**Kick-off: telescoping adjustable wrench**

Our retail customers want one wrench for household, vehicle and plumbing work, in place of a drawer of spanners. Buyers complain that adjustable wrenches are too long for the toolbox, too short for a tight nut, and must be lifted off and reset at every stroke. We will make a telescoping adjustable wrench, 50,000 a year.

What it must do:

- Fit hexagons to ISO 272 from 10 to 41 mm across flats, and pipe nuts to 45 mm. It must also grip 15 mm round pipe.
- Let the thumb of the working hand set it. The setting must not creep under load.
- Swing back for the next bite without leaving the nut, on every size above. The user must be able to switch this off and pull either way.
- Stow in our toolbox tray, which is 270 mm long inside. Drawn out, it must give at least 65 N m on a 24 mm nut for a 300 N pull at the middle of the grip.
- Reach round obstacles: the head must lock at least 75 degrees out of line to either side, in steps of no more than 30 degrees.
- Need no more than 30 N on any catch or button.
- Weigh no more than 700 g.

Strength: no steel piece may yield under 300 N at the middle of the grip, either way, fully drawn out, on nuts of 19 mm and up. The same holds for 200 N across the plane of the jaws.

It will live in garages and damp cellars, with oil, grit and wet hands, and it will be hung on a peg or dropped in a box.

Factory cost should stay under 18 euros, assembled. Processes and suppliers are open.

---

**What the pull does to the wrench**

A 300 N pull on a 253 mm lever gives 76 N m. On a 24 mm nut the jaws push at opposite ends of the flats, at most 24/√3 = 13.9 mm apart, so each jaw carries at least 76/0.0139 = 5.5 kN. On a 19 mm nut it is 6.9 kN. This force tries to open the jaws, and it governs the head. The 200 N crosswise load governs the folding joint.

**Design decisions**

1. **A handle that slides.** A fixed wrench 270 mm long, with the same grip and head, has a lever of about 208 mm and gives 62 N m. That misses 65. A loose extension gets lost. I therefore slide a shaft in a tube with a 54 mm stroke: about 316 mm drawn out, 262 mm stowed.

2. **Shaft of 10.9 mm in an 11 mm bore.** At the yoke's mouth the moment is 300 × 158.5 = 47.6 N m, which gives 374 MPa in 42CrMo4. Drawn out, 65 mm of shaft stays in the honed bore. Dimples, grooves and pin hole lie on top and underneath, near the neutral axis for the working pull.

3. **Balls hold the length.** A friction clamp can slip and needs a strong hand. Here a collar holds a 3 mm ball in one of three dimples, 27 mm apart. Drawing the collar back 3.2 mm frees the ball. A second ball in a closed groove underneath stops twisting and sets both ends of the stroke.

4. **A single-start worm sets the jaw.** With module 1.25 on a 15 mm worm the lead angle is 5.7 degrees, so the setting holds at a friction of about 0.1. Two starts would halve the thumb's 11 turns but need about 0.2, which oiled steel does not promise. At 45 mm three rack teeth still lie in the worm, and two of them bear.

5. **The hand's direction locks the jaws.** A jaw held only by a spring fails: the spring would have to resist 6.9 kN in one direction and yield to the thumb's scale of force in the other. So the head pivots on a link.
   - On the drive stroke two fingers of the link stand under the worm's plain end. They offer about 20 mm², so 6.9 kN gives 345 MPa.
   - On the back stroke the link swings up to 24 degrees, the fingers leave, and worm and jaw can yield about 6.93 mm against a light spring. The worm does not turn, so the setting stays.
   - A hexagon is 15.5 % wider across its corners: 41 mm needs 6.3 mm of travel, and 45 mm needs 6.96.
   - A sliding blocker under the head's heel switches the ratchet off.

6. **The head folds on notches backed by a wedge.** Ten V notches at 22.5 degrees give nine positions over 180 degrees. The crosswise load puts 200 × 187.5 = 37.5 N m on the hinge, or 6.7 kN at the teeth's 5.6 mm radius. The 40 degree flanks turn that into 5.6 kN pushing the pawl out, before friction. No thumb-operated spring holds that, so a 7 degree wedge on the lock button stands behind the pawl. It locks itself at a friction of 0.06.

7. **One jaw for nuts and pipe.** A second, toothed mouth would add weight and cost. Instead the moving jaw winds out, turns over and goes back in, showing 13 teeth on a face that slopes 20 degrees.

8. **A plastic grip.** A 2 mm steel shell of the grip's size would weigh about 120 g and use up the mass allowance. A PP core with a TPE skin is lighter and warmer to hold.

**Making 50,000 a year for 18 euros**

The cost aim settles the head's process. Milled from a 62 × 62 × 15 mm block of 450 g, about four fifths of the metal would become chips. Forging dies are worth buying at this volume.

- **Head, moving jaw, link, yoke:** 42CrMo4, drop forged, milled, hardened and chrome plated. Flat parting, 5 degrees of draft, and slots open to a cutter.
- **Shaft and tube:** 42CrMo4 bar and drawn tube, turned, hardened, ground or honed, and plated.
- **Collar:** free-cutting steel, turned, knurled and case hardened.
- **Worm:** C45, turned, threaded and hardened, since its plain end takes 345 MPa and untreated C45 yields near 340.
- **Rivet, hinge screw, axle, mode button, plungers:** cold headed, with steps that shrink one way.
- **Hinge pawl and lock button:** metal injection moulded, since their small wedges and teeth would be slow to mill.
- **Blocker:** pressed and sintered in two levels.
- **Thrust washer:** stamped. **Springs:** coiled.
- **Grip:** PP core with side cores for bore and butt; TPE skin moulded over it.
- **Bought:** two 3 mm balls, M2.5 washer, 3 × 8 spring pin, DIN 7993 A14 snap ring.

**Putting it together**

1. Slide the jaw into the head. Lay in worm, thrust washer and spring, and press in the axle.
2. Load switch spring, plunger and blocker into the link. Pass the mode button through and roll its tail over the washer.
3. Add link spring and plunger, enter the head and set the pivot rivet.
4. Put the shaft in the tube. Add collar spring, balls, collar and snap ring. Spring, collar and ring go on from the front, so the yoke must wait.
5. Press on the yoke and drive the spring pin.
6. Fit button spring, lock button and pawl. Enter the link and drive the hinge screw with thread locker.
7. Press on the grip until its hooks snap in. Oil the worm, guide and pivots.

**Against the brief**

- **Nuts 10 to 41 mm, pipe nuts to 45:** met, as the jaws open from 0 to 45 mm. On 45 mm the jaws end just short of the nut's centre, so only their outer halves bear.
- **15 mm pipe:** the turned-over jaw has full mesh at that size; its bite is to be tested.
- **Thumb setting:** met with the hand moved up to the head, since even stowed the worm lies 120 mm ahead of the grip. **No creep:** to be tested with oil on the worm.
- **Next bite without lifting off:** met to 41 mm. At 45 mm the rounded corner of the head's window stops the worm after about 6.93 mm, 0.03 mm short. The window must grow longer, and this is to be tested.
- **Switch-off:** met, by the blocker. **Pull either way:** not yet shown. Backward, 300 N puts about 67/0.0166 = 4 kN on the blocker's 13 mm², or 300 MPa, so a sintered grade that bears this must be chosen.
- **270 mm tray:** met, 262 mm.
- **65 N m on 24 mm:** met, 76 N m.
- **Fold:** met, 90 degrees either way in 22.5 degree steps.
- **30 N on controls:** met as far as the springs go, with 19 N at the collar, 14 N at the lock button and about 10 N at the mode button. Freeing the wedge after a heavy load is to be tested.
- **700 g:** met, 620 g.
- **No yield at 300 N:** missed at notches.
  - I estimate 650 to 1,230 MPa nominal in the rack bar on the drive stroke. On 41 and 45 mm nuts its tooth roots reach 1,600 to 1,870, against a yield near 1,500.
  - Pulling backward, the corner of the link's window and the edge of the axle's bore in the head also pass yield locally.
  - The lasting set should be a few thousandths of a millimetre, to be proved by test.
  - A deeper bar would push the throat forward and lengthen the jaw's lever. So before release the bar must grow thicker instead, without weakening its guide, and the link's window corner and the head round the axle's bore must be strengthened, until no steel yields at 300 N on any nut from 19 mm up. The model doesn't have these changes yet: it still has the thinner bar and lacks the strengthening at the link's window corner and round the axle's bore.
- **200 N crosswise:** to be tested. The wedge sees about 1,000 MPa on 5.6 mm², and the shaft's dimples now lie in its outermost fibres. Before release both must be checked against yield, with the pawl, fork and hinge screw.
- **Damp and grit:** to be tested. Nearly all the outside steel is chromed, but nothing is sealed, so the wrench needs oil. The hold in wet hands and the skin's resistance to oil are also to be tested.
- **Peg and drops:** the butt has a 6 mm hanging hole; drops are to be tested.
- **18 euros:** not costed; pieces and assembly must be priced first. Forgings, moulded small parts, the double-use jaw and standard bought parts serve it.

design.py (build123d, millimetres) builds the pieces and their assembly, and ends with product, the parts list, where each made piece names the folder of its shop programs. Its other words: bodies: what moves as one, the first standing still; joins: how the copies of a body hold; joints: a tree, each at 0 in the pose drawn; after: joints that move first; holds_by: the pair that keeps a setting, or hand, or load; flexible: thin and springy; stops: copies that meet at the end of a range; couples: gears, screws, belts and cables; followers: pushed along until they touch; springs: their two ends; order: each copy with the way it comes from, and how far; show: about six seconds of the product at work; stands: false if it is held, hung or bolted down; comes_out: pulls right out; in_place: wound, tied or threaded where it sits; yearly: how many are made in a year; spec: the ratings, loads, sizes and flows of such a product. Part 1 of 2:

FILE: design.py
"""Telescoping, folding, ratcheting adjustable wrench."""
from functools import cache
from math import asin, cos, degrees, pi, radians, sin, sqrt, tan

from build123d import *


DRAFT, EDGE_R, CREASE_R = 5, 0.8, 5
CUTTER_R = 2.3  # milled inside corners

# Stations along the handle, from the butt of the grip
AXIS_Z = 12.5
HINGE_X = 235.5
PIVOT_X, PIVOT_Y = 271.5, 22
HEAD_ANGLE = 13

# Head, from the pivot: x along the jaws, y along the guide. A third number rounds a corner.
HEAD_T, JAW_TIP_T, JAW_TIP = 15, 9.5, 44.5
FIXED_FACE, THROAT = 3, 19  # the jaw flats take hexagons to ISO 272, up to 41 across flats, and pipe nuts to 45
JAW_TAPER = (-20, HEAD_T), (THROAT + 2, HEAD_T, CREASE_R), (JAW_TIP + 1, JAW_TIP_T)
OPENING, MAX_OPENING = 33, 45
WEB_T = 6.8
SLOT_FLOOR = -6  # the lower arm bears here on the link when the wrench drives
EAR_R, EAR_GAP = 6, 0.4
RIVET_D, RIVET_TAIL_D, RIVET_LIFT = 6, 5, 0.25  # the dome stands clear, so that setting pinches no cheek
WINDOW_TOP, WINDOW_FRONT = -7, 9
WORM_X, WORM_L, FREE_TRAVEL = 1.8, 16.5, 7  # passes the corners of a hexagon 45 across flats
WORM_END = WINDOW_TOP - WORM_L
WINDOW_END = WORM_END - FREE_TRAVEL
GUIDE_X, GUIDE_D, GUIDE_FRONT, GUIDE_SLOT, GUIDE_SLOT_END = 11.5, 8.2, 14.1, 6.2, 24.5
AXLE_D, AXLE_TIP_D, AXLE_START, AXLE_END, AXLE_FIT = 5, 4, -35.7, -4.2, 0.02  # ground, and pressed into the lower arm
HEEL = (-16.3, -7.65)
HEAD_BLANK = [(-17.5, -10, 1.5), (-17.5, -6.9, 1.5), (-2, 5.2, 20), (7.8, 20, 12), (29, 17.3, 45), (JAW_TIP + 0.3, 4.4, 1.5), (JAW_TIP + 0.3, 1, 2.5),
              (20.6, 1, 5.5), (20.6, -42.4, 2), (-7.4, -36, 2), (-7.4, -29, 2), (6.5, -29, 3), (6.5, -9, 3)]
HEAD_PROFILE = [(HEEL[0], -2), HEEL, (-13.5, WINDOW_TOP), (WINDOW_FRONT, WINDOW_TOP, CUTTER_R), (WINDOW_FRONT, WINDOW_END, CUTTER_R),
                (SLOT_FLOOR, WINDOW_END, 0.5), (SLOT_FLOOR, -35.2, 0.5), (-1, -35.4), (THROAT, -40.5, 0.5), (THROAT, -2, 3), (22.3, FIXED_FACE, 3),
                (47, FIXED_FACE), (47, 25), (-10, 25)]
WEB_FIELD = [(-25, 15), (-25, -45), (0.7, -45), (0.7, -38), (1.5, -34.5), (WINDOW_FRONT, -30.6, 4), (WINDOW_FRONT, -5.8, CUTTER_R), (4, -5.8), (4, 0),
             (-1, 0), (-1, 6), (-2.5, 9), (-2.5, 15)]

# Worm and rack
MODULE, FLANK = 1.25, 20
WORM_D, WORM_ROOT_D, WORM_GROOVE = 15, 11, 1.55
WORM_CHAMFER, WORM_BORE = 2, AXLE_D
HUB_D, HUB_L = WORM_ROOT_D - 0.1, 3  # the plain end that bears on the link's fingers; the rack passes beside it
WORM_POCKET_D, WORM_POCKET_L, WASHER_D, WASHER_T = 7, 8, 6.8, 0.5
WASHER_Y = WORM_END + WORM_POCKET_L - WASHER_T
PITCH_R = WORM_D / 2 - MODULE
LEAD_ANGLE = degrees(asin(MODULE / (2 * PITCH_R)))
PITCH = pi * MODULE / cos(radians(LEAD_ANGLE))

# Moving jaw: x as on the head, y from its flat face
GUIDE_PLAY = 0.2
JAW_ROOT = THROAT + GUIDE_PLAY
BAR_T, NECK_T, BAR_FRONT = GUIDE_D - GUIDE_PLAY, GUIDE_SLOT - GUIDE_PLAY, GUIDE_FRONT - GUIDE_PLAY / 2
RACK_TOP, RACK_END = 33, -23.5  # three teeth stay in the worm at full opening
RACK_FIRST_GAP, RACK_GAPS = -22.5, 15
RIB_T, PIPE_Y, PIPE_ANGLE = 6.5, -19, 20
PIPE_TEETH, PIPE_PITCH, PIPE_DEPTH, PIPE_FIRST = 13, 1.75, 0.75, 1.5
JAW_CORNER, NECK_FRONT = (24.5, 7), 18.9
GUSSET = (20, 16)  # the neck deepens toward the jaw, where it leaves the guide
JAW_BLANK = [(17.6, 1.6, 2), (JAW_TIP + 0.3, 1.6, 2), (JAW_TIP + 0.3, -5.6, 2), (17.6, -19.1, 2)]
RIB_BLANK = [(17, -3, 2), (JAW_TIP, -3, 2), (JAW_TIP, -6.5, 3), (41.6, -11.8, 2), (17, -20.8, 2)]
BAR_BLANK = [(6.1, RACK_TOP + 1.3, 2), (6.1, -22.3, 2), (13, -25, 3), (19, -20.5, 2), (19, -12, 2), (26, -6, 2), (26, 0.5, 2), (21, 3, 4),
             (19.8, RACK_TOP - 6.5, 3), (16.5, RACK_TOP + 1.3, 2)]

# Link, from the pivot: x along the handle
TONGUE_T, TONGUE_W, CREASE_X = 12, 12.4, -13
LINK_TAPER = (-44, TONGUE_T - 0.6), (CREASE_X, HEAD_T, CREASE_R), (10, HEAD_T)
LINK_HINGE = (HINGE_X - PIVOT_X, -PIVOT_Y)
SHOULDER = 6.9
SLOT_W = WEB_T + 0.2
FOLD, FOLD_STEP = 90, 22.5  # nine locked positions
NOTCHES, NOTCH_R, NOTCH_W, NOTCH_FLANK = round(2 * FOLD / FOLD_STEP) + 2, 5.1, 0.3, 40  # V notches, two in mesh
HINGE_BORE = 6
TILT = 24
LINK_BLANK = [(-43.2, -14.4, 2), (-43.2, -29.6, 2), (-30.6, -29.6, 1), (-30.6, -33.6, 2), (-14, -33.2, 20), (-8, -35.2, 5), (4.2, -32.4, 3),
              (4.2, -24.6, 3), (-9.4, -21, 3), (-6.4, -7.5, 3), (7.5, -7.5, 6), (7.5, 7.5, 4), (0.4, 7.5, 4), (-12, 0.6, 60), (-30.6, -9.2, 2), (-30.6, -14.4, 1)]
FINGER_TOP, FINGER_TIP, FINGER_R, NECK_R = WORM_END - 0.2, 8.4, 3.5, 3
FINGER = [(-6, -37.8), (FINGER_TIP, -30.3, FINGER_R), (FINGER_TIP, FINGER_TOP, FINGER_R), (-3.8, FINGER_TOP, CUTTER_R), (SLOT_FLOOR, -21.6, CUTTER_R)]
RAMP, RAMP_D = (-2, -19), 20  # a 90 degree countersink inside the fingers lets the worm down early, and lifts it again
PLUNGER_X, PLUNGER_BORE, PLUNGER_FLOOR = -9.3, 5, -34.6
PLUNGER_HEAD_D, PLUNGER_HEAD_H, PLUNGER_D, PLUNGER_L = 4.9, 7.5, 3.5, 10  # the head runs in the bore, the stem in the spring

# Mode switch
SWITCH, SWITCH_TRAVEL = (-21.8, -18), 2.6
SWITCH_MID = (SWITCH[0] - SWITCH_TRAVEL / 2, SWITCH[1])
DOME_D, DOME_H, DOME_RIM = 9, 2.8, 0.5
RECESS_W, RECESS_Z = 9.2, 5.9
STEM_D, STEM_HOLE, STEM_SLOT, STEM_PLAY = 3.5, 3.6, 3.7, 0.1
STEM_TAIL_D, STEM_HOLLOW, STEM_RIM_D, STEM_WASHER = 2.6, 1.7, 4, (2.7, 6, 0.5)  # the hollow tail is rolled over an M2.5 washer on the shoulder
SLIDEWAY_Y = Vector(HEEL).rotate(Axis.Z, TILT - HEAD_ANGLE).Y  # the heel lands on it at the end of the back swing
BLOCK_T, BLOCK_TOP, BLOCK_FOOT = SLOT_W - 0.3, 14, SLIDEWAY_Y - SWITCH[1] + 0.05
BLOCK = [(6.2, BLOCK_TOP), (4, BLOCK_TOP), (-0.5, 11), (-0.5, BLOCK_FOOT), (6.2, BLOCK_FOOT)]  # from the stem
LEG_T, LEG_X, LEG_Y, CREST_ANGLE, CREST_X = 3.4, 3.3, -4.3, 40, 1.45  # a pointed crest between two notches
CREST_H = CREST_X * tan(radians(CREST_ANGLE))
LEG_HALF = [(CREST_X, LEG_Y + CREST_H, 0.3), (CREST_X + CREST_H, LEG_Y), (LEG_X, LEG_Y, 0.2)]
LEG = [(LEG_X, BLOCK_FOOT), (-0.5, BLOCK_FOOT), (-LEG_X, 2.5, 2), *((-x, *rest) for x, *rest in reversed(LEG_HALF)), (0, LEG_Y, 0.2), *LEG_HALF]
POCKET_R, POCKET_Y = 3.2, SWITCH[1] + LEG_Y - 0.1  # the leg stops against the pocket's round ends
POCKET_HALF = SWITCH_TRAVEL / 2 + LEG_X + POCKET_R - sqrt(POCKET_R ** 2 - (POCKET_R - (SLOT_W - LEG_T) / 2) ** 2)
POCKET_REAR, POCKET_FRONT = SWITCH_MID[0] - POCKET_HALF, SWITCH_MID[0] + POCKET_HALF
DETENT_D, DETENT_L, DETENT_BORE, DETENT_FLOOR, POINT_R = 3, 3.8, 3.1, -31.9, 0.4  # a plunger with a 90 degree point
DETENT_X = SWITCH_MID[0]
DETENT_Y = SWITCH[1] + LEG_Y + SWITCH_TRAVEL / 2 * tan(radians(CREST_ANGLE)) + POINT_R * (sqrt(2) - 1 / cos(radians(CREST_ANGLE))) - DETENT_D / 2

# Yoke and hinge lock, from the hinge axis
YOKE_TAPER, YOKE_REAR = ((-31, 15.6), (8, 11.6)), -29  # stations and thicknesses
FORK_T, FORK_GAP, FORK_R, SOCKET_CHAMFER = 12.5, 12.6, 6, 0.3
YOKE_HALF = [(-30.6, 7.25, 2), (-11.5, 12, 6), (7, 12, 2), (7, 4.7, 2), (-5, 4.7, 3)]
SOCKET_D, SOCKET_L = 11, 14.4  # takes the shaft at its full size
PIN_X, PIN_D, PIN_WALL, PIN_L, PIN_Z = -21.5, 3, 0.6, 8, -7.1  # for an ISO 8752 spring pin, driven in from the back
SCREW_HEAD_D, SCREW_HEAD_H, SCREW_SEAT, COUNTERBORE = 7.3, 2.8, -8.9, 7.5
SCREW_D, SCREW_PITCH, SCREW_TIP, SHANK_END, THREAD_START = 5, 0.5, 11.9, 8.1, 8.9  # M5 x 0.5; the plain shank bears in both arms
HEX_SOCKET, HEX_DEPTH = 3.06, 2  # for a 3 mm key to ISO 2936
BUTTON_X, BUTTON_BORE, BUTTON_D, BUTTON_OUT, BUTTON_TRAVEL = -11, 5, 4.9, -16.5, 2.6
BUTTON_END, BUTTON_FLOOR = 3.3, 10.5
# A self-locking wedge on the button backs the pawl and takes up its play; pressed in, the button offers a notch instead
WEDGE_X, WEDGE_ANGLE, WEDGE_START, WEDGE_END, WEDGE_RAMP = 1.6, 7, -0.25, 2.2, 40
PAWL_W, PAWL_H, PAWL_R, PAWL_FRONT, PAWL_REAR, PAWL_NOSE, PAWL_LIFT = 12, 7, 2.6, -6.6, -11.2, 2.5, 0.95
PAWL_POCKET, PAWL_FLOOR = (PAWL_W + 0.2, PAWL_H + 0.1, PAWL_R), PAWL_REAR - PAWL_LIFT - 0.15

# Shaft, tube and collar, from the butt
SHAFT_REAR, SHAFT_D, TUBE_BORE = 72, 10.9, 11
SHAFT_SHOULDER = HINGE_X + YOKE_REAR
SHAFT_END = SHAFT_SHOULDER + SOCKET_L
LOCK_X, STOP_PITCH, STOPS = 142.5, 27, 3  # the rearmost dimple, under the collar
STROKE = STOP_PITCH * (STOPS - 1)
TRACK_R, TRACK_DEPTH = 2, 0.6
BALL_D, BALL_HOLE, BALL_DEPTH, GUIDE_BALL_X = 3, 3.1, 1.4, 139.7
BALL_Z = SHAFT_D / 2 - BALL_DEPTH + BALL_D / 2
DIMPLE_Z = BALL_Z - BALL_D / sqrt(2)  # the point of a 90 degree cone that seats the ball
TUBE_D, TUBE_REAR, TUBE_END = 17, 17, 152
TAIL_D, TAIL_END = 15.3, 92  # diamond knurled, and gripped by the ribs of the core
BARB_X, HOOK_D, HOOK_END, HOOK_W = 21, 14.3, 26, 6  # two hooks in the core snap in behind the tube's barb
TAIL_BORE, HONED_X = 11.3, 87  # the shaft runs only in the honed front half
SEAT_D, SEAT_X, NOSE_D, NOSE_X = 15, 129.4, 14, 136.1
RING_X, RING_WIRE, RING_GROOVE_D, RING_GROOVE_W = 150.3, 1.2, 12.8, 1.3
COLLAR_D, COLLAR_REAR, COLLAR_TRAVEL = 23.5, 129, 3.2
KNURL_X, KNURL_END, KNURL_D, KNURL_TEETH, KNURL_ROWS, KNURL_POINT = 131.5, 141.5, 24.4, 48, 12, 1
COLLAR_BORE, LAND_D, LAND_END, LIP_X = 18, 14.2, 143.4, 148
CONE_END = LAND_END + (COLLAR_BORE - LAND_D) / 2  # a 45 degree cone drives the lock ball into its dimple
LAND_X, LIP_END = NOSE_X + COLLAR_TRAVEL, RING_X - RING_WIRE / 2
MARK_X, MARK_ANGLE, MARK_D = 147, 40, 2.4

# Grip: station, half width, half height, thickness of the skin
GRIP_ROWS = [(0, 13.1, 12, 1.6), (12, 14, 12.3, 1.9), (24, 14.6, 12.4, 2.2), (36, 14.9, 12.5, 2.5), (48, 15, 12.5, 2.5), (60, 14.6, 12.4, 2.2),
             (72, 13.6, 12, 1.8), (84, 12.1, 11.3, 1.5), (96, 10.7, 10.5, 1.2)]
GRIP_L, BUTT_R, BUTT_X, GRIP_EDGE_R, ISLAND_DRAFT = 96, 28, 27, 1.4, 2
BUTT_ISLAND = [(-5, -19), (2.5, -19), (28.4, 0, 10.5), (2.5, 19), (-5, 19)]
NECK_ISLAND = [(101, 15), (94, 15), (63, 0, 8), (94, -15), (101, -15)]
OVAL_X, OVAL = 48, (22, 8.1)
RECESS_X, RECESS_L, RECESS_DEPTH, RECESS_MARGIN = (32, 61.5), 10.5, 0.6, 2
HANG_X, HANG_D, HANG_MOUTH_D, HANG_FLARE, HANG_POINT = 10.3, 6.2, 9.4, 3, 52
MOUTH_D, BORE_DRAFT, RIBS, RIB_W = TUBE_D - 0.05, 0.5, 6, 2
CORING_X, CORING_Y, BUTT_CUP_D, BUTT_CUP_L = 6, 5, 18, 3.5

# Springs: wire, outside diameter, active coils, free length, fitted length
SPRINGS = {"Worm spring": (0.7, 6.7, 6, 18.8, WASHER_Y - WINDOW_END),
           "Link spring": (0.55, 4.8, 19, 33.5, WINDOW_TOP - PLUNGER_HEAD_H - PLUNGER_FLOOR),
           "Switch spring": (0.45, 2.9, 6, 6.5, DETENT_Y - DETENT_L - DETENT_FLOOR),
           "Button spring": (0.55, 4.7, 4.5, 9.3, BUTTON_FLOOR - BUTTON_END),
           "Collar spring": (1.2, 17.6, 2.2, 15.5, LAND_X - SEAT_X)}

FROM_BASE = (Align.CENTER, Align.CENTER, Align.MIN)
LEAN = Rot(Z=-HEAD_ANGLE)


def outline(corners):
    """A face through corners (x, y), or (x, y, radius) where it is rounded."""
    with BuildSketch() as sketch:
        with BuildLine():
            FilletPolyline([c[:2] for c in corners], radius=[c[2] if len(c) > 2 else 0 for c in corners], close=True)
        make_face()
    face = sketch.face()
    return face if face.normal_at().Z > 0 else -face


def leaned(x, y, *radius):
    """A corner that is given along the head's axes, as it lies on the link."""
    point = Vector(x, y).rotate(Axis.Z, -HEAD_ANGLE)
    return (point.X, point.Y, *radius)


def forged(corners, *stations):
    """A drop forging, parted at z = 0, with draft and round edges. Stations are (x, thickness), or (x, thickness, radius) at a crease."""
    face = [(x, t / 2, *radius) for x, t, *radius in stations]
    with BuildPart() as forging:
        extrude(outline(corners), max(c[1] for c in face) + 1)
        draft([f for f in forging.faces() if abs(f.normal_at().Z) < 0.1], Plane.XY, DRAFT)
        with BuildSketch(Plane.XZ):
            add(outline([*face, (face[-1][0], 10), (face[0][0], 10)]))
        extrude(amount=60, both=True, mode=Mode.SUBTRACT)
        flats = [e for f in forging.faces() if f.normal_at().Z > 0.9 for e in f.edges()]
        fillet([e for e in flats if flats.count(e) == 1], EDGE_R)
        mirror(about=Plane.XY)
    return forging.part


def turned(profile, axis=Axis.X):
    """A body of revolution from corners (station, radius)."""
    with BuildPart() as body:
        with BuildSketch(Plane.XY if axis == Axis.X else Plane.ZX):
            add(outline(profile))
        revolve(axis=axis)
    return body.part


def dome(d, height, rim):
    """A round head on z = 0."""
    with BuildPart() as head:
        with BuildSketch(Plane.XZ):
            with BuildLine():
                Polyline((0, height), (0, 0), (d / 2, 0), (d / 2, rim))
                TangentArc((0, height), (d / 2, rim), tangent=(1, 0))
            make_face()
        revolve(axis=Axis.Z)
    return head.part


def bore(start, way, d, depth):
    """The room of a flat-bottomed hole."""
    return Solid.make_cylinder(d / 2, depth, Plane(start, z_dir=way))


@cache
def head_forging():
    return forged(HEAD_BLANK, *JAW_TAPER)


def web_field():
    """Where the head is thinned to a web, for the link's cheeks."""
    with BuildSketch() as field:
        add(outline(WEB_FIELD))
        Circle(EAR_R + EAR_GAP)
    return field.face()


def make_head():
    with BuildPart() as head:
        add(head_forging())
        extrude(outline(HEAD_PROFILE), HEAD_T, both=True, mode=Mode.INTERSECT)
        for side in (1, -1):
            extrude(Pos(Z=side * WEB_T / 2) * web_field(), side * HEAD_T, mode=Mode.SUBTRACT)
        # Keyhole guide for the rack bar
        with BuildSketch(Plane.XZ):
            with Locations((GUIDE_X, 0)):
                Circle(GUIDE_D / 2)
                Rectangle(GUIDE_FRONT - GUIDE_X, GUIDE_D, align=(Align.MIN, Align.CENTER))
                Rectangle(GUIDE_SLOT_END - GUIDE_X, GUIDE_SLOT, align=(Align.MIN, Align.CENTER))
        extrude(amount=50, both=True, mode=Mode.SUBTRACT)
        Hole(RIVET_D / 2)
        add(bore((WORM_X, WORM_END, 0), (0, -1, 0), AXLE_D, 20), mode=Mode.SUBTRACT)
        add(bore((WORM_X, AXLE_END + 0.3, 0), (0, -1, 0), AXLE_TIP_D, 5), mode=Mode.SUBTRACT)
    return head.part


def pipe_face(along):
    """A point on the crests of the pipe teeth."""
    return (JAW_ROOT + along * cos(radians(PIPE_ANGLE)), PIPE_Y + along * sin(radians(PIPE_ANGLE)))


RACK_BACK = GUIDE_X - BAR_T / 2
JAW_PROFILE = [(RACK_BACK, RACK_TOP), (RACK_BACK, RACK_END + 2), (13, RACK_END - 0.3, 2), (*pipe_face(0), 3), pipe_face(27), (47, -9), (47, 0),
               (GUSSET[0], 0, 4), (NECK_FRONT, GUSSET[1]), (NECK_FRONT, RACK_TOP - 7), (16, RACK_TOP)]
NECK_FIELD = [(BAR_FRONT, RACK_TOP + 4), (BAR_FRONT, -28), (JAW_ROOT, -28), (JAW_ROOT, -JAW_CORNER[1]), (JAW_CORNER[0], 0), (JAW_CORNER[0] + 3, 4),
              (JAW_CORNER[0] + 3, RACK_TOP + 4)]


@cache
def jaw_forging():
    with BuildPart() as forging:
        add(forged(JAW_BLANK, *JAW_TAPER))
        add(forged(RIB_BLANK, (0, RIB_T), (50, RIB_T)))
        add(forged(BAR_BLANK, (0, BAR_T + 2), (50, BAR_T + 2)))
    return forging.part


def make_moving_jaw():
    with BuildPart() as jaw:
        add(jaw_forging())
        extrude(outline(JAW_PROFILE), HEAD_T, both=True, mode=Mode.INTERSECT)
        # Rack bar with a round back, on its neck
        for side in (1, -1):
            extrude(Pos(Z=side * NECK_T / 2) * outline(NECK_FIELD), side * HEAD_T, mode=Mode.SUBTRACT)
        with BuildSketch(Plane.XZ):
            Rectangle(BAR_FRONT + 1, HEAD_T, align=(Align.MIN, Align.CENTER))
            with Locations((GUIDE_X, 0)):
                Circle(BAR_T / 2, mode=Mode.SUBTRACT)
                Rectangle(BAR_FRONT, BAR_T, align=(Align.MIN, Align.CENTER), mode=Mode.SUBTRACT)
        extrude(amount=RACK_TOP + 4, both=True, mode=Mode.SUBTRACT)
        # Rack teeth, slanted at the worm's lead angle
        root, mouth = (MODULE * (pi / 4 + k * tan(radians(FLANK))) for k in (-1.25, 1.25))
        gap = outline([(1.25 * MODULE, -root), (1.25 * MODULE, root), (-1.25 * MODULE, mouth), (-1.25 * MODULE, -mouth)])
        for k in range(RACK_GAPS):
            at = Pos(WORM_X + PITCH_R, RACK_FIRST_GAP + k * PITCH) * Rot(X=LEAD_ANGLE)
            extrude(at * gap, BAR_T, both=True, mode=Mode.SUBTRACT)
        # Pipe teeth
        with BuildSketch():
            with Locations([pipe_face(PIPE_FIRST + k * PIPE_PITCH) for k in range(PIPE_TEETH)]):
                RegularPolygon(PIPE_DEPTH, 4, rotation=PIPE_ANGLE)
        extrude(amount=HEAD_T, both=True, mode=Mode.SUBTRACT)
    return jaw.part


# The groove that faces the rack lies opposite a tooth
WORM_PHASE = (FIXED_FACE - OPENING + RACK_FIRST_GAP + PITCH / 2 - WORM_END) % PITCH
WORM_PROFILE = [(0, WORM_POCKET_D / 2), (0, HUB_D / 2), (HUB_L, HUB_D / 2), (HUB_L + WORM_CHAMFER, WORM_D / 2),
                (WORM_L - WORM_CHAMFER, WORM_D / 2), (WORM_L, HUB_D / 2), (WORM_L, WORM_BORE / 2),
                (WORM_POCKET_L, WORM_BORE / 2), (WORM_POCKET_L, WORM_POCKET_D / 2)]

def make_worm():
    root, out = WORM_ROOT_D / 2, WORM_D / 2 + 0.2
    mouth = WORM_GROOVE / 2 + (out - root) * tan(radians(FLANK))
    section = Plane.XZ * outline([(root, -WORM_GROOVE / 2), (out, -mouth), (out, mouth), (root, WORM_GROOVE / 2)])
    turn = sweep(section, Helix(PITCH, PITCH, root), is_frenet=True)
    with BuildPart() as worm:
        add(turned(WORM_PROFILE, Axis.Z))
        for k in range(-2, 6):
            add(Pos(Z=WORM_PHASE + k * PITCH) * turn, mode=Mode.SUBTRACT)
    return worm.part

SEAT_R, JOURNAL_R, TIP_R = (AXLE_D + AXLE_FIT) / 2, AXLE_D / 2 - 0.05, AXLE_TIP_D / 2 - 0.05
AXLE_SHOULDER = WINDOW_TOP - 0.6
AXLE_PROFILE = [(AXLE_START, 0), (AXLE_START, SEAT_R, 0.3), (WINDOW_END - 0.5, SEAT_R), (WINDOW_END, JOURNAL_R), (AXLE_SHOULDER, JOURNAL_R),
                (WINDOW_TOP, TIP_R), (AXLE_END, TIP_R, 0.4), (AXLE_END, 0)]


def ring(hole, d, height):
    """A washer, a spring pin or the room of a coil spring, on z = 0."""
    with BuildPart() as body:
        Cylinder(d / 2, height, align=FROM_BASE)
        Hole(hole / 2)
    return body.part


def make_thrust_washer():
    return ring(WORM_BORE, WASHER_D, WASHER_T)


def make_worm_axle():
    return turned(AXLE_PROFILE, Axis.Z)


@cache
def link_forging():
    return forged(LINK_BLANK, *LINK_TAPER)


def link_profile():
    """Ear, worm window and finger."""
    corner = (SLOT_FLOOR - EAR_R * sin(radians(HEAD_ANGLE))) / cos(radians(HEAD_ANGLE))
    with BuildSketch() as profile:
        add(outline([(-50, EAR_R), (-50, -40), *(leaned(*c) for c in FINGER), (corner, -EAR_R, NECK_R), (0, -EAR_R), (0, EAR_R), (-4, EAR_R)]))
        Circle(EAR_R)
    return profile.face()


def vee(tip):
    """A notch of the tongue, or the tooth that fills it, along x from the hinge axis and out from the radius tip."""
    rim = TONGUE_T / 2 + 2
    near, far = (NOTCH_W / 2 + (r - NOTCH_R) * tan(radians(NOTCH_FLANK)) for r in (tip, rim))
    return outline([(tip, -near), (rim, -far), (rim, far), (tip, near)])


def round_the_tongue():
    """The room round the notched end of the tongue, from the hinge axis."""
    with BuildSketch() as room:
        with Locations((1, 0)):
            Rectangle(13, 20, align=(Align.MAX, Align.CENTER))
        Circle(TONGUE_T / 2, mode=Mode.SUBTRACT)
        with PolarLocations(0, NOTCHES, 180 - FOLD - FOLD_STEP / 2, NOTCHES * FOLD_STEP):
            add(vee(NOTCH_R))
    return room.face()


def make_link():
    hinge = Plane((*LINK_HINGE, 0), x_dir=(1, 0, 0), z_dir=(0, -1, 0))
    with BuildPart() as link:
        add(link_forging())
        extrude(link_profile(), HEAD_T, both=True, mode=Mode.INTERSECT)
        # Notched tongue
        with BuildSketch():
            with Locations((LINK_HINGE[0] + SHOULDER, LINK_HINGE[1])):
                Rectangle(20, 40, align=(Align.MAX, Align.CENTER))
                Rectangle(20, TONGUE_W, align=(Align.MAX, Align.CENTER), mode=Mode.SUBTRACT)
        extrude(amount=HEAD_T, both=True, mode=Mode.SUBTRACT)
        with BuildSketch(hinge):
            add(round_the_tongue())
            Circle(HINGE_BORE / 2)
        extrude(amount=TONGUE_W, both=True, mode=Mode.SUBTRACT)
        # Slot for the head's web, ramps inside the fingers, and pocket for the blocker
        extrude(LEAN * Pos(SLOT_FLOOR + 15) * Face.make_rect(30, 90), SLOT_W / 2, both=True, mode=Mode.SUBTRACT)
        add(LEAN * Pos(RAMP) * turned([(0, 0), (RAMP_D / 2, RAMP_D / 2), (RAMP_D, RAMP_D / 2), (RAMP_D, 0)]), mode=Mode.SUBTRACT)
        for floor, front in ((SLIDEWAY_Y, 0), (POCKET_Y, POCKET_FRONT)):
            with BuildSketch(Plane.XZ.offset(-floor)):
                with Locations((POCKET_REAR, 0)):
                    RectangleRounded(front - POCKET_REAR, SLOT_W, POCKET_R, align=(Align.MIN, Align.CENTER))
            extrude(amount=-35, mode=Mode.SUBTRACT)
        add(LEAN * bore((PLUNGER_X, PLUNGER_FLOOR, 0), (0, 1, 0), PLUNGER_BORE, 26), mode=Mode.SUBTRACT)
        add(bore((DETENT_X, DETENT_FLOOR, 0), (0, 1, 0), DETENT_BORE, 10), mode=Mode.SUBTRACT)
        # Recesses and slot for the mode button
        with BuildSketch(Plane.XY.offset(RECESS_Z), Plane.XY.offset(-RECESS_Z - 2)):
            with Locations(SWITCH_MID):
                SlotCenterToCenter(SWITCH_TRAVEL, RECESS_W)
        extrude(amount=2, mode=Mode.SUBTRACT)
        with BuildSketch():
            with Locations(SWITCH_MID):
                SlotCenterToCenter(SWITCH_TRAVEL, STEM_SLOT)
        extrude(amount=HEAD_T, both=True, mode=Mode.SUBTRACT)
        # Stepped hole for the shouldered rivet
        Cylinder(RIVET_D / 2, HEAD_T, align=FROM_BASE, mode=Mode.SUBTRACT)
        Hole(RIVET_TAIL_D / 2)
    return link.part


RIVET_SHOULDER, RIVET_L = (HEAD_T + SLOT_W) / 2 + RIVET_LIFT, HEAD_T + RIVET_LIFT
RIVET_SET = (7.5, 1.6, 0.4)  # the set head
STEM_L = 2 * (RECESS_Z + STEM_PLAY)
STEM_RIM, STEM_RIM_H = STEM_L + STEM_WASHER[2], 0.5


def make_pivot_rivet():
    with BuildPart() as rivet:
        add(dome(DOME_D, DOME_H, DOME_RIM))
        add(bore((0, 0, 0), (0, 0, -1), RIVET_D - 0.1, RIVET_SHOULDER))
        add(bore((0, 0, 0), (0, 0, -1), RIVET_TAIL_D - 0.1, RIVET_L))
        add(Pos(Z=-RIVET_L) * Rot(X=180) * dome(*RIVET_SET))
    return rivet.part


def make_mode_button():
    with BuildPart() as button:
        add(dome(DOME_D, DOME_H + 0.6, DOME_RIM + 0.6))
        add(turned([(0, 0), (0, STEM_D / 2), (-STEM_L, STEM_D / 2), (-STEM_L, STEM_TAIL_D / 2), (-STEM_RIM, STEM_TAIL_D / 2), (-STEM_RIM, STEM_RIM_D / 2),
                    (-STEM_RIM - STEM_RIM_H, STEM_RIM_D / 2, 0.4), (-STEM_RIM - STEM_RIM_H, STEM_HOLLOW / 2, 0.4), (-STEM_L - 0.3, STEM_HOLLOW / 2), (-STEM_L - 0.3, 0)], Axis.Z))
    return button.part


def make_switch_plunger():
    r = DETENT_D / 2
    with BuildPart() as plunger:
        with BuildSketch(Plane.XZ):
            add(outline([(-r, -DETENT_L, 0.2), (r, -DETENT_L, 0.2), (r, 0), (0, r, POINT_R), (-r, 0)]))
            split(bisect_by=Plane.YZ)
        revolve(axis=Axis.Z)
    return plunger.part


def make_blocker():
    with BuildPart() as blocker:
        extrude(outline(BLOCK), BLOCK_T / 2, both=True)
        extrude(outline(LEG), LEG_T / 2, both=True)
        Hole(STEM_HOLE / 2)
    return blocker.part


def make_link_plunger():
    with BuildPart() as plunger:
        add(dome(PLUNGER_HEAD_D, PLUNGER_HEAD_H, PLUNGER_HEAD_H - 1))
        add(bore((0, 0, 0), (0, 0, -1), PLUNGER_D, PLUNGER_L))
    return plunger.part


@cache
def yoke_forging():
    return forged(YOKE_HALF + [(x, -y, r) for x, y, r in reversed(YOKE_HALF)], *YOKE_TAPER)


def make_yoke():
    with BuildPart() as yoke:
        add(yoke_forging())
        with BuildSketch(Plane.XZ):
            with Locations((FORK_R, 0)):
                RectangleRounded(3 * FORK_R, FORK_T, FORK_R, align=(Align.MAX, Align.CENTER))
            Rectangle(-YOKE_REAR, 20, align=(Align.MAX, Align.CENTER))
        extrude(amount=15, both=True, mode=Mode.INTERSECT)
        Box(2 * SHOULDER, FORK_GAP, 20, mode=Mode.SUBTRACT)
        with BuildSketch(Plane.YZ):
            RectangleRounded(*PAWL_POCKET)
        extrude(amount=PAWL_FLOOR, mode=Mode.SUBTRACT)
        holes = [bore((YOKE_REAR, 0, 0), (1, 0, 0), SOCKET_D, SOCKET_L), bore((PIN_X, 0, 0), (0, 0, -1), PIN_D, 10),
                 bore((0, SCREW_SEAT, 0), (0, -1, 0), COUNTERBORE, 10), bore((0, THREAD_START, 0), (0, -1, 0), HINGE_BORE, 25), bore((0, 0, 0), (0, 1, 0), SCREW_D, 15),
                 bore((BUTTON_X, BUTTON_FLOOR, 0), (0, -1, 0), BUTTON_BORE, 25)]
        for hole in holes:
            add(hole, mode=Mode.SUBTRACT)
        chamfer(yoke.edges().filter_by(GeomType.CIRCLE).filter_by(lambda e: abs(e.radius - SOCKET_D / 2) < 0.01).sort_by(Axis.X)[0], SOCKET_CHAMFER)
    return yoke.part


SCREW_TOP, SHANK_R = SCREW_SEAT - SCREW_HEAD_H, HINGE_BORE / 2 - 0.05
SCREW_PROFILE = [(-SCREW_TOP, 0), (-SCREW_TOP, SCREW_HEAD_D / 2, 0.4), (-SCREW_SEAT, SCREW_HEAD_D / 2), (-SCREW_SEAT, SHANK_R), (-SHANK_END, SHANK_R),
                 (-SHANK_END - 0.4, SCREW_D / 2), (-SCREW_TIP, SCREW_D / 2), (-SCREW_TIP, 0)]


def make_hinge_screw():
    with BuildPart() as screw:
        add(turned(SCREW_PROFILE, Axis.Z))
        with BuildSketch(Plane.XY.offset(-SCREW_TOP)):
            RegularPolygon(HEX_SOCKET / 2, 6, major_radius=False)
        extrude(amount=-HEX_DEPTH, mode=Mode.SUBTRACT)
    return screw.part


def wedge(y):
    """A point of the wedge, from the button's axis."""
    return (WEDGE_X + y * tan(radians(WEDGE_ANGLE)), y)


def make_lock_button():
    floor, stop = wedge(-PAWL_NOSE / 2)[0] - PAWL_LIFT - 0.1, -PAWL_NOSE / 2 - BUTTON_TRAVEL
    foot = WEDGE_START - (wedge(WEDGE_START)[0] - floor) / tan(radians(WEDGE_RAMP))
    with BuildPart() as button:
        add(turned([(BUTTON_OUT, 0), (BUTTON_OUT, BUTTON_D / 2, 1.2), (BUTTON_END, BUTTON_D / 2, 0.2), (BUTTON_END, 0)], Axis.Z))
        with BuildSketch(Plane.XZ):
            add(outline([(BUTTON_D, stop), (floor, stop), (floor, foot), wedge(WEDGE_START), wedge(WEDGE_END), (BUTTON_D, WEDGE_END)]))
        extrude(amount=BUTTON_D, both=True, mode=Mode.SUBTRACT)
    return button.part


def make_hinge_pawl():
    with BuildPart() as pawl:
        # Two teeth, and two lips that straddle the button
        with BuildSketch(Plane.XZ):
            with Locations((PAWL_FRONT, 0)):
                Rectangle(PAWL_FRONT - PAWL_REAR, PAWL_H + 1, align=(Align.MAX, Align.CENTER))
                Rectangle(0.8, 2)
            with PolarLocations(0, 2, 180 - FOLD_STEP / 2, 2 * FOLD_STEP):
                add(vee(NOTCH_R + 0.1))
            with Locations((BUTTON_X + PAWL_LIFT + BUTTON_BORE / 2 + 0.1, 0)):
                SlotOverall(3 * BUTTON_BORE, BUTTON_BORE + 0.1, align=(Align.MAX, Align.CENTER), mode=Mode.SUBTRACT)
        extrude(amount=PAWL_W, both=True)
        # The nose that bears on the wedge
        with BuildSketch():
            with Locations((BUTTON_X, 0)):
                add(outline([wedge(-PAWL_NOSE / 2), (PAWL_FRONT - BUTTON_X, -PAWL_NOSE / 2), (PAWL_FRONT - BUTTON_X, PAWL_NOSE / 2), wedge(PAWL_NOSE / 2)]))
        extrude(amount=PAWL_H / 2 - 0.5, both=True)
        with BuildSketch(Plane.YZ):
            RectangleRounded(PAWL_W, PAWL_H, PAWL_R)
        extrude(amount=PAWL_FLOOR, mode=Mode.INTERSECT)
    return pawl.part


SPIGOT_D = SOCKET_D + 0.02  # ground, pressed to the floor of the yoke's ground socket, and pinned
SHAFT_PROFILE = [(SHAFT_REAR, 0), (SHAFT_REAR, SHAFT_D / 2 - 0.6), (SHAFT_REAR + 1, SHAFT_D / 2), (SHAFT_SHOULDER - 0.7, SHAFT_D / 2), (SHAFT_SHOULDER, SPIGOT_D / 2),
                 (SHAFT_END - 0.8, SPIGOT_D / 2), (SHAFT_END, SPIGOT_D / 2 - 0.4), (SHAFT_END, 0)]
PIN_FLOOR = PIN_Z + PIN_L + 0.5
DIMPLES = [LOCK_X + k * STOP_PITCH for k in range(STOPS)]


def groove(start, end, z, r):
    """The room that a ball of radius r sweeps along the shaft."""
    return Pos(Z=z) * turned([(start - r, 0), (start - r, r, r - 0.001), (end + r, r, r - 0.001), (end + r, 0)])


def make_shaft():
    with BuildPart() as shaft:
        add(turned(SHAFT_PROFILE))
        add(groove(*DIMPLES[1:], SHAFT_D / 2 - TRACK_DEPTH + TRACK_R, TRACK_R), mode=Mode.SUBTRACT)
        with Locations([(x, 0, DIMPLE_Z) for x in DIMPLES]):
            Cone(0, BALL_D, BALL_D, align=FROM_BASE, mode=Mode.SUBTRACT)
        add(bore((HINGE_X + PIN_X, 0, PIN_FLOOR), (0, 0, -1), PIN_D, PIN_L), mode=Mode.SUBTRACT)
        # Closed guide groove underneath, against twisting and pulling out
        add(groove(GUIDE_BALL_X, GUIDE_BALL_X + STROKE, -BALL_Z, BALL_D / 2), mode=Mode.SUBTRACT)
    return shaft.part


TUBE_PROFILE = [(TUBE_REAR, TAIL_BORE / 2), (TUBE_REAR, HOOK_D / 2 - 0.2), (BARB_X - 1, TAIL_D / 2), (BARB_X, TAIL_D / 2), (BARB_X, HOOK_D / 2),
                (HOOK_END, HOOK_D / 2), (HOOK_END, TAIL_D / 2), (TAIL_END, TAIL_D / 2), (TAIL_END + 2, TUBE_D / 2),
                (SEAT_X, TUBE_D / 2), (SEAT_X, SEAT_D / 2), (NOSE_X, SEAT_D / 2), (NOSE_X, NOSE_D / 2), (TUBE_END - 0.5, NOSE_D / 2),
                (TUBE_END, NOSE_D / 2 - 0.4), (TUBE_END, TUBE_BORE / 2), (HONED_X, TUBE_BORE / 2), (HONED_X, TAIL_BORE / 2)]


def make_tube():
    with BuildPart() as tube:
        add(turned(TUBE_PROFILE))
        with BuildSketch(Plane.YZ.offset(RING_X)):
            Circle(TUBE_D / 2)
            Circle(RING_GROOVE_D / 2, mode=Mode.SUBTRACT)
        extrude(amount=RING_GROOVE_W / 2, both=True, mode=Mode.SUBTRACT)
        for x, side in ((LOCK_X, 1), (GUIDE_BALL_X, -1)):
            add(bore((x, 0, 0), (0, 0, side), BALL_HOLE, TUBE_D), mode=Mode.SUBTRACT)
    return tube.part


COLLAR_PROFILE = [(COLLAR_REAR, COLLAR_BORE / 2), (COLLAR_REAR, COLLAR_D / 2, 1.5), (TUBE_END, COLLAR_D / 2, 2), (TUBE_END, COLLAR_BORE / 2 - 1),
                  (LIP_END, COLLAR_BORE / 2 - 1), (LIP_END, LAND_D / 2), (LIP_X, LAND_D / 2), (LIP_X, COLLAR_BORE / 2), (CONE_END, COLLAR_BORE / 2),
                  (LAND_END, LAND_D / 2), (LAND_X, LAND_D / 2), (LAND_X, COLLAR_BORE / 2)]
MARK = Rot(X=MARK_ANGLE) * Pos(MARK_X, 0, COLLAR_D / 2)


def make_collar():
    with BuildPart() as collar:
        add(turned(COLLAR_PROFILE))
        # Diamond knurl
        step, middle = (KNURL_END - KNURL_X) / (KNURL_ROWS + 1), [KNURL_POINT / 2] * 4
        with Locations([Pos(KNURL_X + (row + 1) * step) * Rot(X=(k + row / 2) * 360 / KNURL_TEETH) * Pos(Y=COLLAR_D / 2 - 0.05)
                        for row in range(KNURL_ROWS) for k in range(KNURL_TEETH)]):
            Wedge(KNURL_POINT, (KNURL_D - COLLAR_D) / 2 + 0.05, KNURL_POINT, *middle, rotation=(0, 45, 0), align=(Align.CENTER, Align.MIN, Align.CENTER))
        with Locations(MARK):
            Cone(MARK_D / 2, 0, MARK_D / 2 * tan(radians(31)), align=FROM_BASE, rotation=(180, 0, 0), mode=Mode.SUBTRACT)
    return collar.part


@cache
def grip_body(depth=0, under_skin=False):
    """The grip's barrel, or what lies a depth below its surface."""
    with BuildPart() as barrel:
        for x, width, height, skin in GRIP_ROWS:
            with BuildSketch(Plane.YZ.offset(x)):
                less = skin if under_skin else depth
                Ellipse(width - less, height - less)
        loft()
    return barrel.part


@cache
def islands():
    """Where the core comes up through the skin."""
    with BuildPart() as fields:
        for corners in (BUTT_ISLAND, NECK_ISLAND):
            extrude(outline(corners), AXIS_Z + 2, taper=ISLAND_DRAFT)
        for z in (0, AXIS_Z + 2):
            with BuildSketch(Plane.XY.offset(z)):
                with Locations((OVAL_X, 0)):
                    Ellipse(*(r - z * tan(radians(ISLAND_DRAFT)) for r in OVAL))
        loft()
        mirror(about=Plane.XY)
    return fields.part

@cache
def core_outside():
    """The grip core before its bore is made."""
    with BuildPart() as core:
        add(grip_body())
        with BuildPart(mode=Mode.INTERSECT):
            with BuildSketch():
                with BuildLine():
                    butt = CenterArc((BUTT_X, 0), BUTT_R, 140, 40)
                    Polyline(butt @ 1, (GRIP_L, 0), (GRIP_L, (butt @ 0).Y), butt @ 0)
                make_face()
            revolve(axis=Axis.X)
        fillet([e for e in core.edges() if e.bounding_box().size.Z > TUBE_D], GRIP_EDGE_R)
        add(islands(), mode=Mode.INTERSECT)
        add(grip_body(under_skin=True) & bore((5, 0, 0), (1, 0, 0), 40, GRIP_L - 8))
        add(hanging_hole(), mode=Mode.SUBTRACT)
    return core.part


def hanging_hole():
    with BuildPart() as hole:
        Cone(HANG_D / 2 - 0.1, HANG_D / 2 + 0.15, AXIS_Z + 1, align=FROM_BASE)
        for z, d in ((AXIS_Z - HANG_FLARE, HANG_D), (AXIS_Z, HANG_MOUTH_D)):
            with BuildSketch(Plane.XY.offset(z)):
                with BuildLine():
                    eye = CenterArc((0, 0), d / 2, HANG_POINT, 360 - 2 * HANG_POINT)
                    Polyline(eye @ 1, (d / 2 / cos(radians(HANG_POINT)), 0), eye @ 0)
                make_face()
        loft()
        mirror(about=Plane.XY)
    return Pos(HANG_X) * hole.part

def grip_bore():
    """The side core: a drafted bore with ribs and hooks that grip the tube, and two prongs that hollow the butt."""
    slope = tan(radians(BORE_DRAFT))
    with BuildPart() as room:
        add(turned([(CORING_X, 0), (CORING_X, MOUTH_D / 2 - slope * (GRIP_L - CORING_X)), (GRIP_L, MOUTH_D / 2), (GRIP_L, 0)]))
        extrude(outline([(0, -CORING_Y - 0.2), (TUBE_REAR, -CORING_Y), (TUBE_REAR, CORING_Y), (0, CORING_Y + 0.2)]), 10, both=True, mode=Mode.SUBTRACT)
        with BuildSketch(Plane.YZ):
            with PolarLocations(0, RIBS):
                Rectangle(MOUTH_D, RIB_W, align=(Align.MIN, Align.CENTER))
            Circle(TAIL_D / 2 - 0.04, mode=Mode.SUBTRACT)
        extrude(amount=TAIL_END, mode=Mode.SUBTRACT)
        with BuildPart(mode=Mode.SUBTRACT):
            add(turned([(BARB_X, TUBE_D / 2), (BARB_X, HOOK_D / 2), (HOOK_END - 2.5, HOOK_D / 2 + 0.05), (HOOK_END + 1, TUBE_D / 2)]))
            Box(GRIP_L, TUBE_D, HOOK_W, mode=Mode.INTERSECT)
        add(butt_core(), mode=Mode.SUBTRACT)
    return room.part


def butt_core():
    """A cup keeps the wall behind the hanging hole even; two windows shape the backs of the hooks, and vent the tube."""
    with BuildPart() as room:
        add(turned([(0, 0), (0, BUTT_CUP_D / 2 + 1), (0.9, BUTT_CUP_D / 2 + 1), (0.9, BUTT_CUP_D / 2), (BUTT_CUP_L, BUTT_CUP_D / 2 - 0.2, 1), (BUTT_CUP_L, 0)]))
        with BuildSketch(Plane.YZ.offset(BARB_X)):
            with GridLocations(HOOK_D, 0, 2, 1):
                Rectangle(1.5, HOOK_W + 0.1)
        extrude(amount=1 - BARB_X, taper=-BORE_DRAFT)
    return room.part


def make_grip_core():
    with BuildPart() as core:
        add(core_outside())
        add([grip_bore(), butt_core()], mode=Mode.SUBTRACT)
    return core.part


@cache
def grip_outside():
    """The barrel with its four shallow recesses."""
    with BuildPart() as recesses:
        with BuildSketch():
            with Locations([(x, 0) for x in RECESS_X]):
                Rectangle(RECESS_L, 40)
            with Locations((OVAL_X, 0)):
                Ellipse(*(r + RECESS_MARGIN for r in OVAL), mode=Mode.SUBTRACT)
        extrude(amount=AXIS_Z + 2, both=True)
        add(grip_body(RECESS_DEPTH), mode=Mode.SUBTRACT)
    return grip_body() - recesses.part


def make_grip_skin():
    with BuildPart() as skin:
        add(grip_outside())
        add(islands(), mode=Mode.SUBTRACT)
        add(grip_body(under_skin=True), mode=Mode.SUBTRACT)
    return skin.part


def make_spring(name):
    wire, outer, _, _, fitted = SPRINGS[name]
    return ring(outer - 2 * wire, outer, fitted)


def make_ball():
    with BuildPart() as ball:
        Sphere(BALL_D / 2)
    return ball.part


def make_snap_ring():
    with BuildPart() as wire:
        Torus((RING_GROOVE_D + RING_WIRE) / 2, RING_WIRE / 2, major_angle=340)
    return wire.part


HANDLE = Pos(Z=AXIS_Z)
YOKE = HANDLE * Pos(HINGE_X)
LINK = HANDLE * Pos(PIVOT_X, PIVOT_Y)
HEAD = LINK * LEAN
ALONG_X, ALONG_Y = Rot(Y=90), Rot(X=-90)

if __name__ == "__main__":
    ball = make_ball()
    assembly = Compound(children=[
        HANDLE * make_tube(),  # Tube-1
        HANDLE * make_grip_core(),  # Grip core-1
        HANDLE * make_grip_skin(),  # Grip skin-1
        HANDLE * make_collar(),  # Collar-1
        HANDLE * Pos(SEAT_X) * ALONG_X * make_spring("Collar spring"),  # Collar spring-1
        HANDLE * Pos(RING_X) * ALONG_X * make_snap_ring(),  # Snap ring-1
        HANDLE * Pos(LOCK_X, 0, BALL_Z) * ball,  # Ball-1
        HANDLE * Pos(GUIDE_BALL_X, 0, -BALL_Z) * ball,  # Ball-2
        HANDLE * make_shaft(),  # Shaft-1
        YOKE * make_yoke(),  # Yoke-1
        YOKE * make_hinge_pawl(),  # Hinge pawl-1
        YOKE * Pos(PIN_X, 0, PIN_Z) * ring(PIN_D - 2 * PIN_WALL, PIN_D, PIN_L),  # Spring pin-1
        YOKE * Pos(BUTTON_X, BUTTON_END) * ALONG_Y * make_spring("Button spring"),  # Button spring-1
        YOKE * Pos(BUTTON_X) * ALONG_Y * make_lock_button(),  # Lock button-1
        YOKE * Rot(X=90) * make_hinge_screw(),  # Hinge screw-1
        LINK * make_link(),  # Link-1
        LINK * Pos(*SWITCH, RECESS_Z + STEM_PLAY) * make_mode_button(),  # Mode button-1
        LINK * Pos(*SWITCH, RECESS_Z + STEM_PLAY - STEM_RIM) * ring(*STEM_WASHER),  # Washer-1
        LINK * Pos(*SWITCH) * make_blocker(),  # Blocker-1
        LINK * Pos(DETENT_X, DETENT_Y) * ALONG_Y * make_switch_plunger(),  # Switch plunger-1
        LINK * Pos(DETENT_X, DETENT_FLOOR) * ALONG_Y * make_spring("Switch spring"),  # Switch spring-1
        HEAD * Pos(PLUNGER_X, WINDOW_TOP - PLUNGER_HEAD_H) * ALONG_Y * make_link_plunger(),  # Link plunger-1
        HEAD * Pos(PLUNGER_X, PLUNGER_FLOOR) * ALONG_Y * make_spring("Link spring"),  # Link spring-1
        LINK * Pos(Z=HEAD_T / 2 + RIVET_LIFT) * make_pivot_rivet(),  # Pivot rivet-1
        HEAD * make_head(),  # Head-1
        HEAD * Pos(WORM_X) * ALONG_Y * make_worm_axle(),  # Worm axle-1
        HEAD * Pos(WORM_X, WORM_END) * ALONG_Y * make_worm(),  # Worm-1
        HEAD * Pos(WORM_X, WASHER_Y) * ALONG_Y * make_thrust_washer(),  # Thrust washer-1
        HEAD * Pos(WORM_X, WINDOW_END) * ALONG_Y * make_spring("Worm spring"),  # Worm spring-1
        HEAD * Pos(Y=FIXED_FACE - OPENING) * make_moving_jaw(),  # Moving jaw-1
    ])


def at(frame, x=0, y=0, z=0):
    return list((frame * Pos(x, y, z)).position)


def steel(name, material, finish="chrome", **more):
    return {name: {"folder": name.lower().replace(" ", "_"), "material": material, "finish": finish, **more}}


def thread(male, start, end):
    return [{"male": male, "d": SCREW_D, "pitch": SCREW_PITCH, "from": start, "to": end}]


ALLOY, HEADING = "alloy steel 42CrMo4", "bolt steel 23MnB4"
X, Y, Z = [1, 0, 0], [0, 1, 0], [0, 0, 1]
GUIDE, GUIDE_BACK = at(LEAN, 0, 1), at(LEAN, 0, -1)
DEGREES_PER_MM = 360 / PITCH

product = {
    "name": "Telescoping folding ratchet adjustable wrench",
    "yearly": 50000,
    "pieces": {
        **steel("Head", ALLOY), **steel("Moving jaw", ALLOY), **steel("Link", ALLOY), **steel("Shaft", ALLOY),
        **steel("Yoke", ALLOY, threads=thread(False, [0, THREAD_START, 0], [0, SCREW_TIP, 0])),
        **steel("Hinge screw", HEADING, threads=thread(True, [0, 0, -SCREW_TIP], [0, 0, -THREAD_START])),
        **steel("Worm", "steel C45"), **steel("Lock button", ALLOY), **steel("Worm axle", ALLOY, "steel"),
        **steel("Pivot rivet", HEADING, set=True), **steel("Mode button", "cold-heading steel C10C", set=True),
        **steel("Link plunger", HEADING, "zinc steel"), **steel("Switch plunger", HEADING, "blackened steel"),
        **steel("Hinge pawl", ALLOY, "blackened steel"),
        **steel("Thrust washer", "spring steel", "blackened steel"), **steel("Blocker", "sintered steel", "blackened steel"),
        **steel("Tube", ALLOY), **steel("Collar", "free-cutting steel 11SMnPb30"),
        **{k: v for name in SPRINGS for k, v in steel(name, "spring steel", "zinc steel").items()},
        "Grip core": {"folder": "grip_core", "material": "PP", "finish": "#1c1c1c plastic"},
        "Grip skin": {"folder": "grip_skin", "material": "TPE", "finish": "#1c9be6 plastic"},
        "Ball": {"bought": f"BALL {BALL_D}"}, "Washer": {"bought": "ISO7089 M2.5"},
        "Spring pin": {"bought": "slotted spring pin ISO 8752 3 x 8", "material": "spring steel", "finish": "blackened steel"},
        "Snap ring": {"bought": "round wire snap ring DIN 7993 A14", "material": "spring steel", "finish": "blackened steel", "flexible": True}},
    "bodies": {
        "handle": ["Tube-1", "Grip core-1", "Grip skin-1", "Snap ring-1", "Ball-2", "Collar spring-1"],
        "collar": ["Collar-1"], "lock ball": ["Ball-1"],
        "shaft": ["Shaft-1", "Yoke-1", "Spring pin-1", "Hinge screw-1", "Button spring-1"],
        "lock button": ["Lock button-1"], "pawl": ["Hinge pawl-1"],
        "link": ["Link-1", "Pivot rivet-1", "Switch spring-1"],
        "switch": ["Mode button-1", "Blocker-1", "Washer-1"], "detent": ["Switch plunger-1"], "plunger": ["Link plunger-1", "Link spring-1"],
        "head": ["Head-1", "Worm axle-1"], "washer": ["Thrust washer-1", "Worm spring-1"], "worm": ["Worm-1"], "jaw": ["Moving jaw-1"]},
    "joins": [["Grip core-1", "Tube-1", "press"], ["Grip core-1", "Tube-1", "snap"], ["Grip skin-1", "Grip core-1", "overmould"], ["Snap ring-1", "Tube-1", "snap"],
              ["Shaft-1", "Yoke-1", "press"], ["Spring pin-1", "Yoke-1", "press"], ["Spring pin-1", "Shaft-1", "press"],
              ["Pivot rivet-1", "Link-1", "stake"], ["Mode button-1", "Washer-1", "stake"], ["Worm axle-1", "Head-1", "press"],
              ["Hinge screw-1", "Yoke-1", "glue"]],
    "joints": [
        {"name": "collar", "type": "slide", "on": "handle", "moves": "collar", "at": at(HANDLE, LOCK_X), "axis": X, "range": [-COLLAR_TRAVEL, 0]},
        {"name": "lock ball", "type": "slide", "on": "handle", "moves": "lock ball", "at": at(HANDLE, LOCK_X, 0, BALL_Z), "axis": Z, "range": [0, BALL_DEPTH]},
        {"name": "length", "type": "slide", "on": "handle", "moves": "shaft", "at": at(HANDLE, LOCK_X), "axis": X, "range": [-STROKE, 0],
         "after": {"collar": -COLLAR_TRAVEL}, "holds_by": ["Ball-1", "Shaft-1"]},
        {"name": "release", "type": "slide", "on": "shaft", "moves": "lock button", "at": at(YOKE, BUTTON_X), "axis": Y, "range": [0, BUTTON_TRAVEL]},
        {"name": "pawl", "type": "slide", "on": "shaft", "moves": "pawl", "at": at(YOKE, BUTTON_X), "axis": X, "range": [-PAWL_LIFT, 0], "after": {"release": BUTTON_TRAVEL}},
        # The head locks at every notch. With the button pressed, the tongue pushes the pawl back; let go, the button and its spring wedge it home
        {"name": "fold", "type": "hinge", "on": "shaft", "moves": "link", "at": at(YOKE), "axis": Y, "range": [-FOLD, FOLD],
         "after": {"release": BUTTON_TRAVEL}, "holds_by": ["Hinge pawl-1", "Link-1"]},
        {"name": "mode", "type": "slide", "on": "link", "moves": "switch", "at": at(LINK, *SWITCH), "axis": X, "range": [-SWITCH_TRAVEL, 0],
         "holds_by": ["Switch plunger-1", "Blocker-1"]},
        {"name": "detent", "type": "slide", "on": "link", "moves": "detent", "at": at(LINK, DETENT_X, DETENT_Y), "axis": Y, "range": [-1, 0]},
        {"name": "ratchet", "type": "hinge", "on": "link", "moves": "head", "at": at(LINK), "axis": Z, "range": [0, TILT], "after": {"mode": -SWITCH_TRAVEL}},
        {"name": "plunger", "type": "slide", "on": "link", "moves": "plunger", "at": at(HEAD, PLUNGER_X, -20), "axis": GUIDE, "range": [-6, 0]},
        {"name": "yield", "type": "slide", "on": "head", "moves": "washer", "at": at(HEAD, WORM_X, WASHER_Y), "axis": GUIDE, "range": [-FREE_TRAVEL, 0],
         "after": {"mode": -SWITCH_TRAVEL, "ratchet": TILT}},
        {"name": "worm", "type": "hinge", "on": "washer", "moves": "worm", "at": at(HEAD, WORM_X, WASHER_Y), "axis": GUIDE,
         "range": [-OPENING * DEGREES_PER_MM, (MAX_OPENING - OPENING) * DEGREES_PER_MM]},
        # Wound right out, the jaw goes back in turned over, with its teeth toward a pipe
        {"name": "jaw", "type": "slide", "on": "washer", "moves": "jaw", "at": at(HEAD, GUIDE_X, -20), "axis": GUIDE,
         "range": [OPENING - MAX_OPENING, OPENING], "comes_out": True}],
    "couples": [{"follows": "jaw", "drive": "worm", "ratio": -PITCH / 360, "between": ["Moving jaw-1", "Worm-1"]}],
    "followers": [{"joint": "lock ball", "between": ["Ball-1", "Shaft-1"], "toward": -1},
                  {"joint": "pawl", "between": ["Hinge pawl-1", "Link-1"], "toward": 1},
                  {"joint": "detent", "between": ["Switch plunger-1", "Blocker-1"], "toward": 1},
                  {"joint": "plunger", "between": ["Link plunger-1", "Head-1"], "toward": 1}],
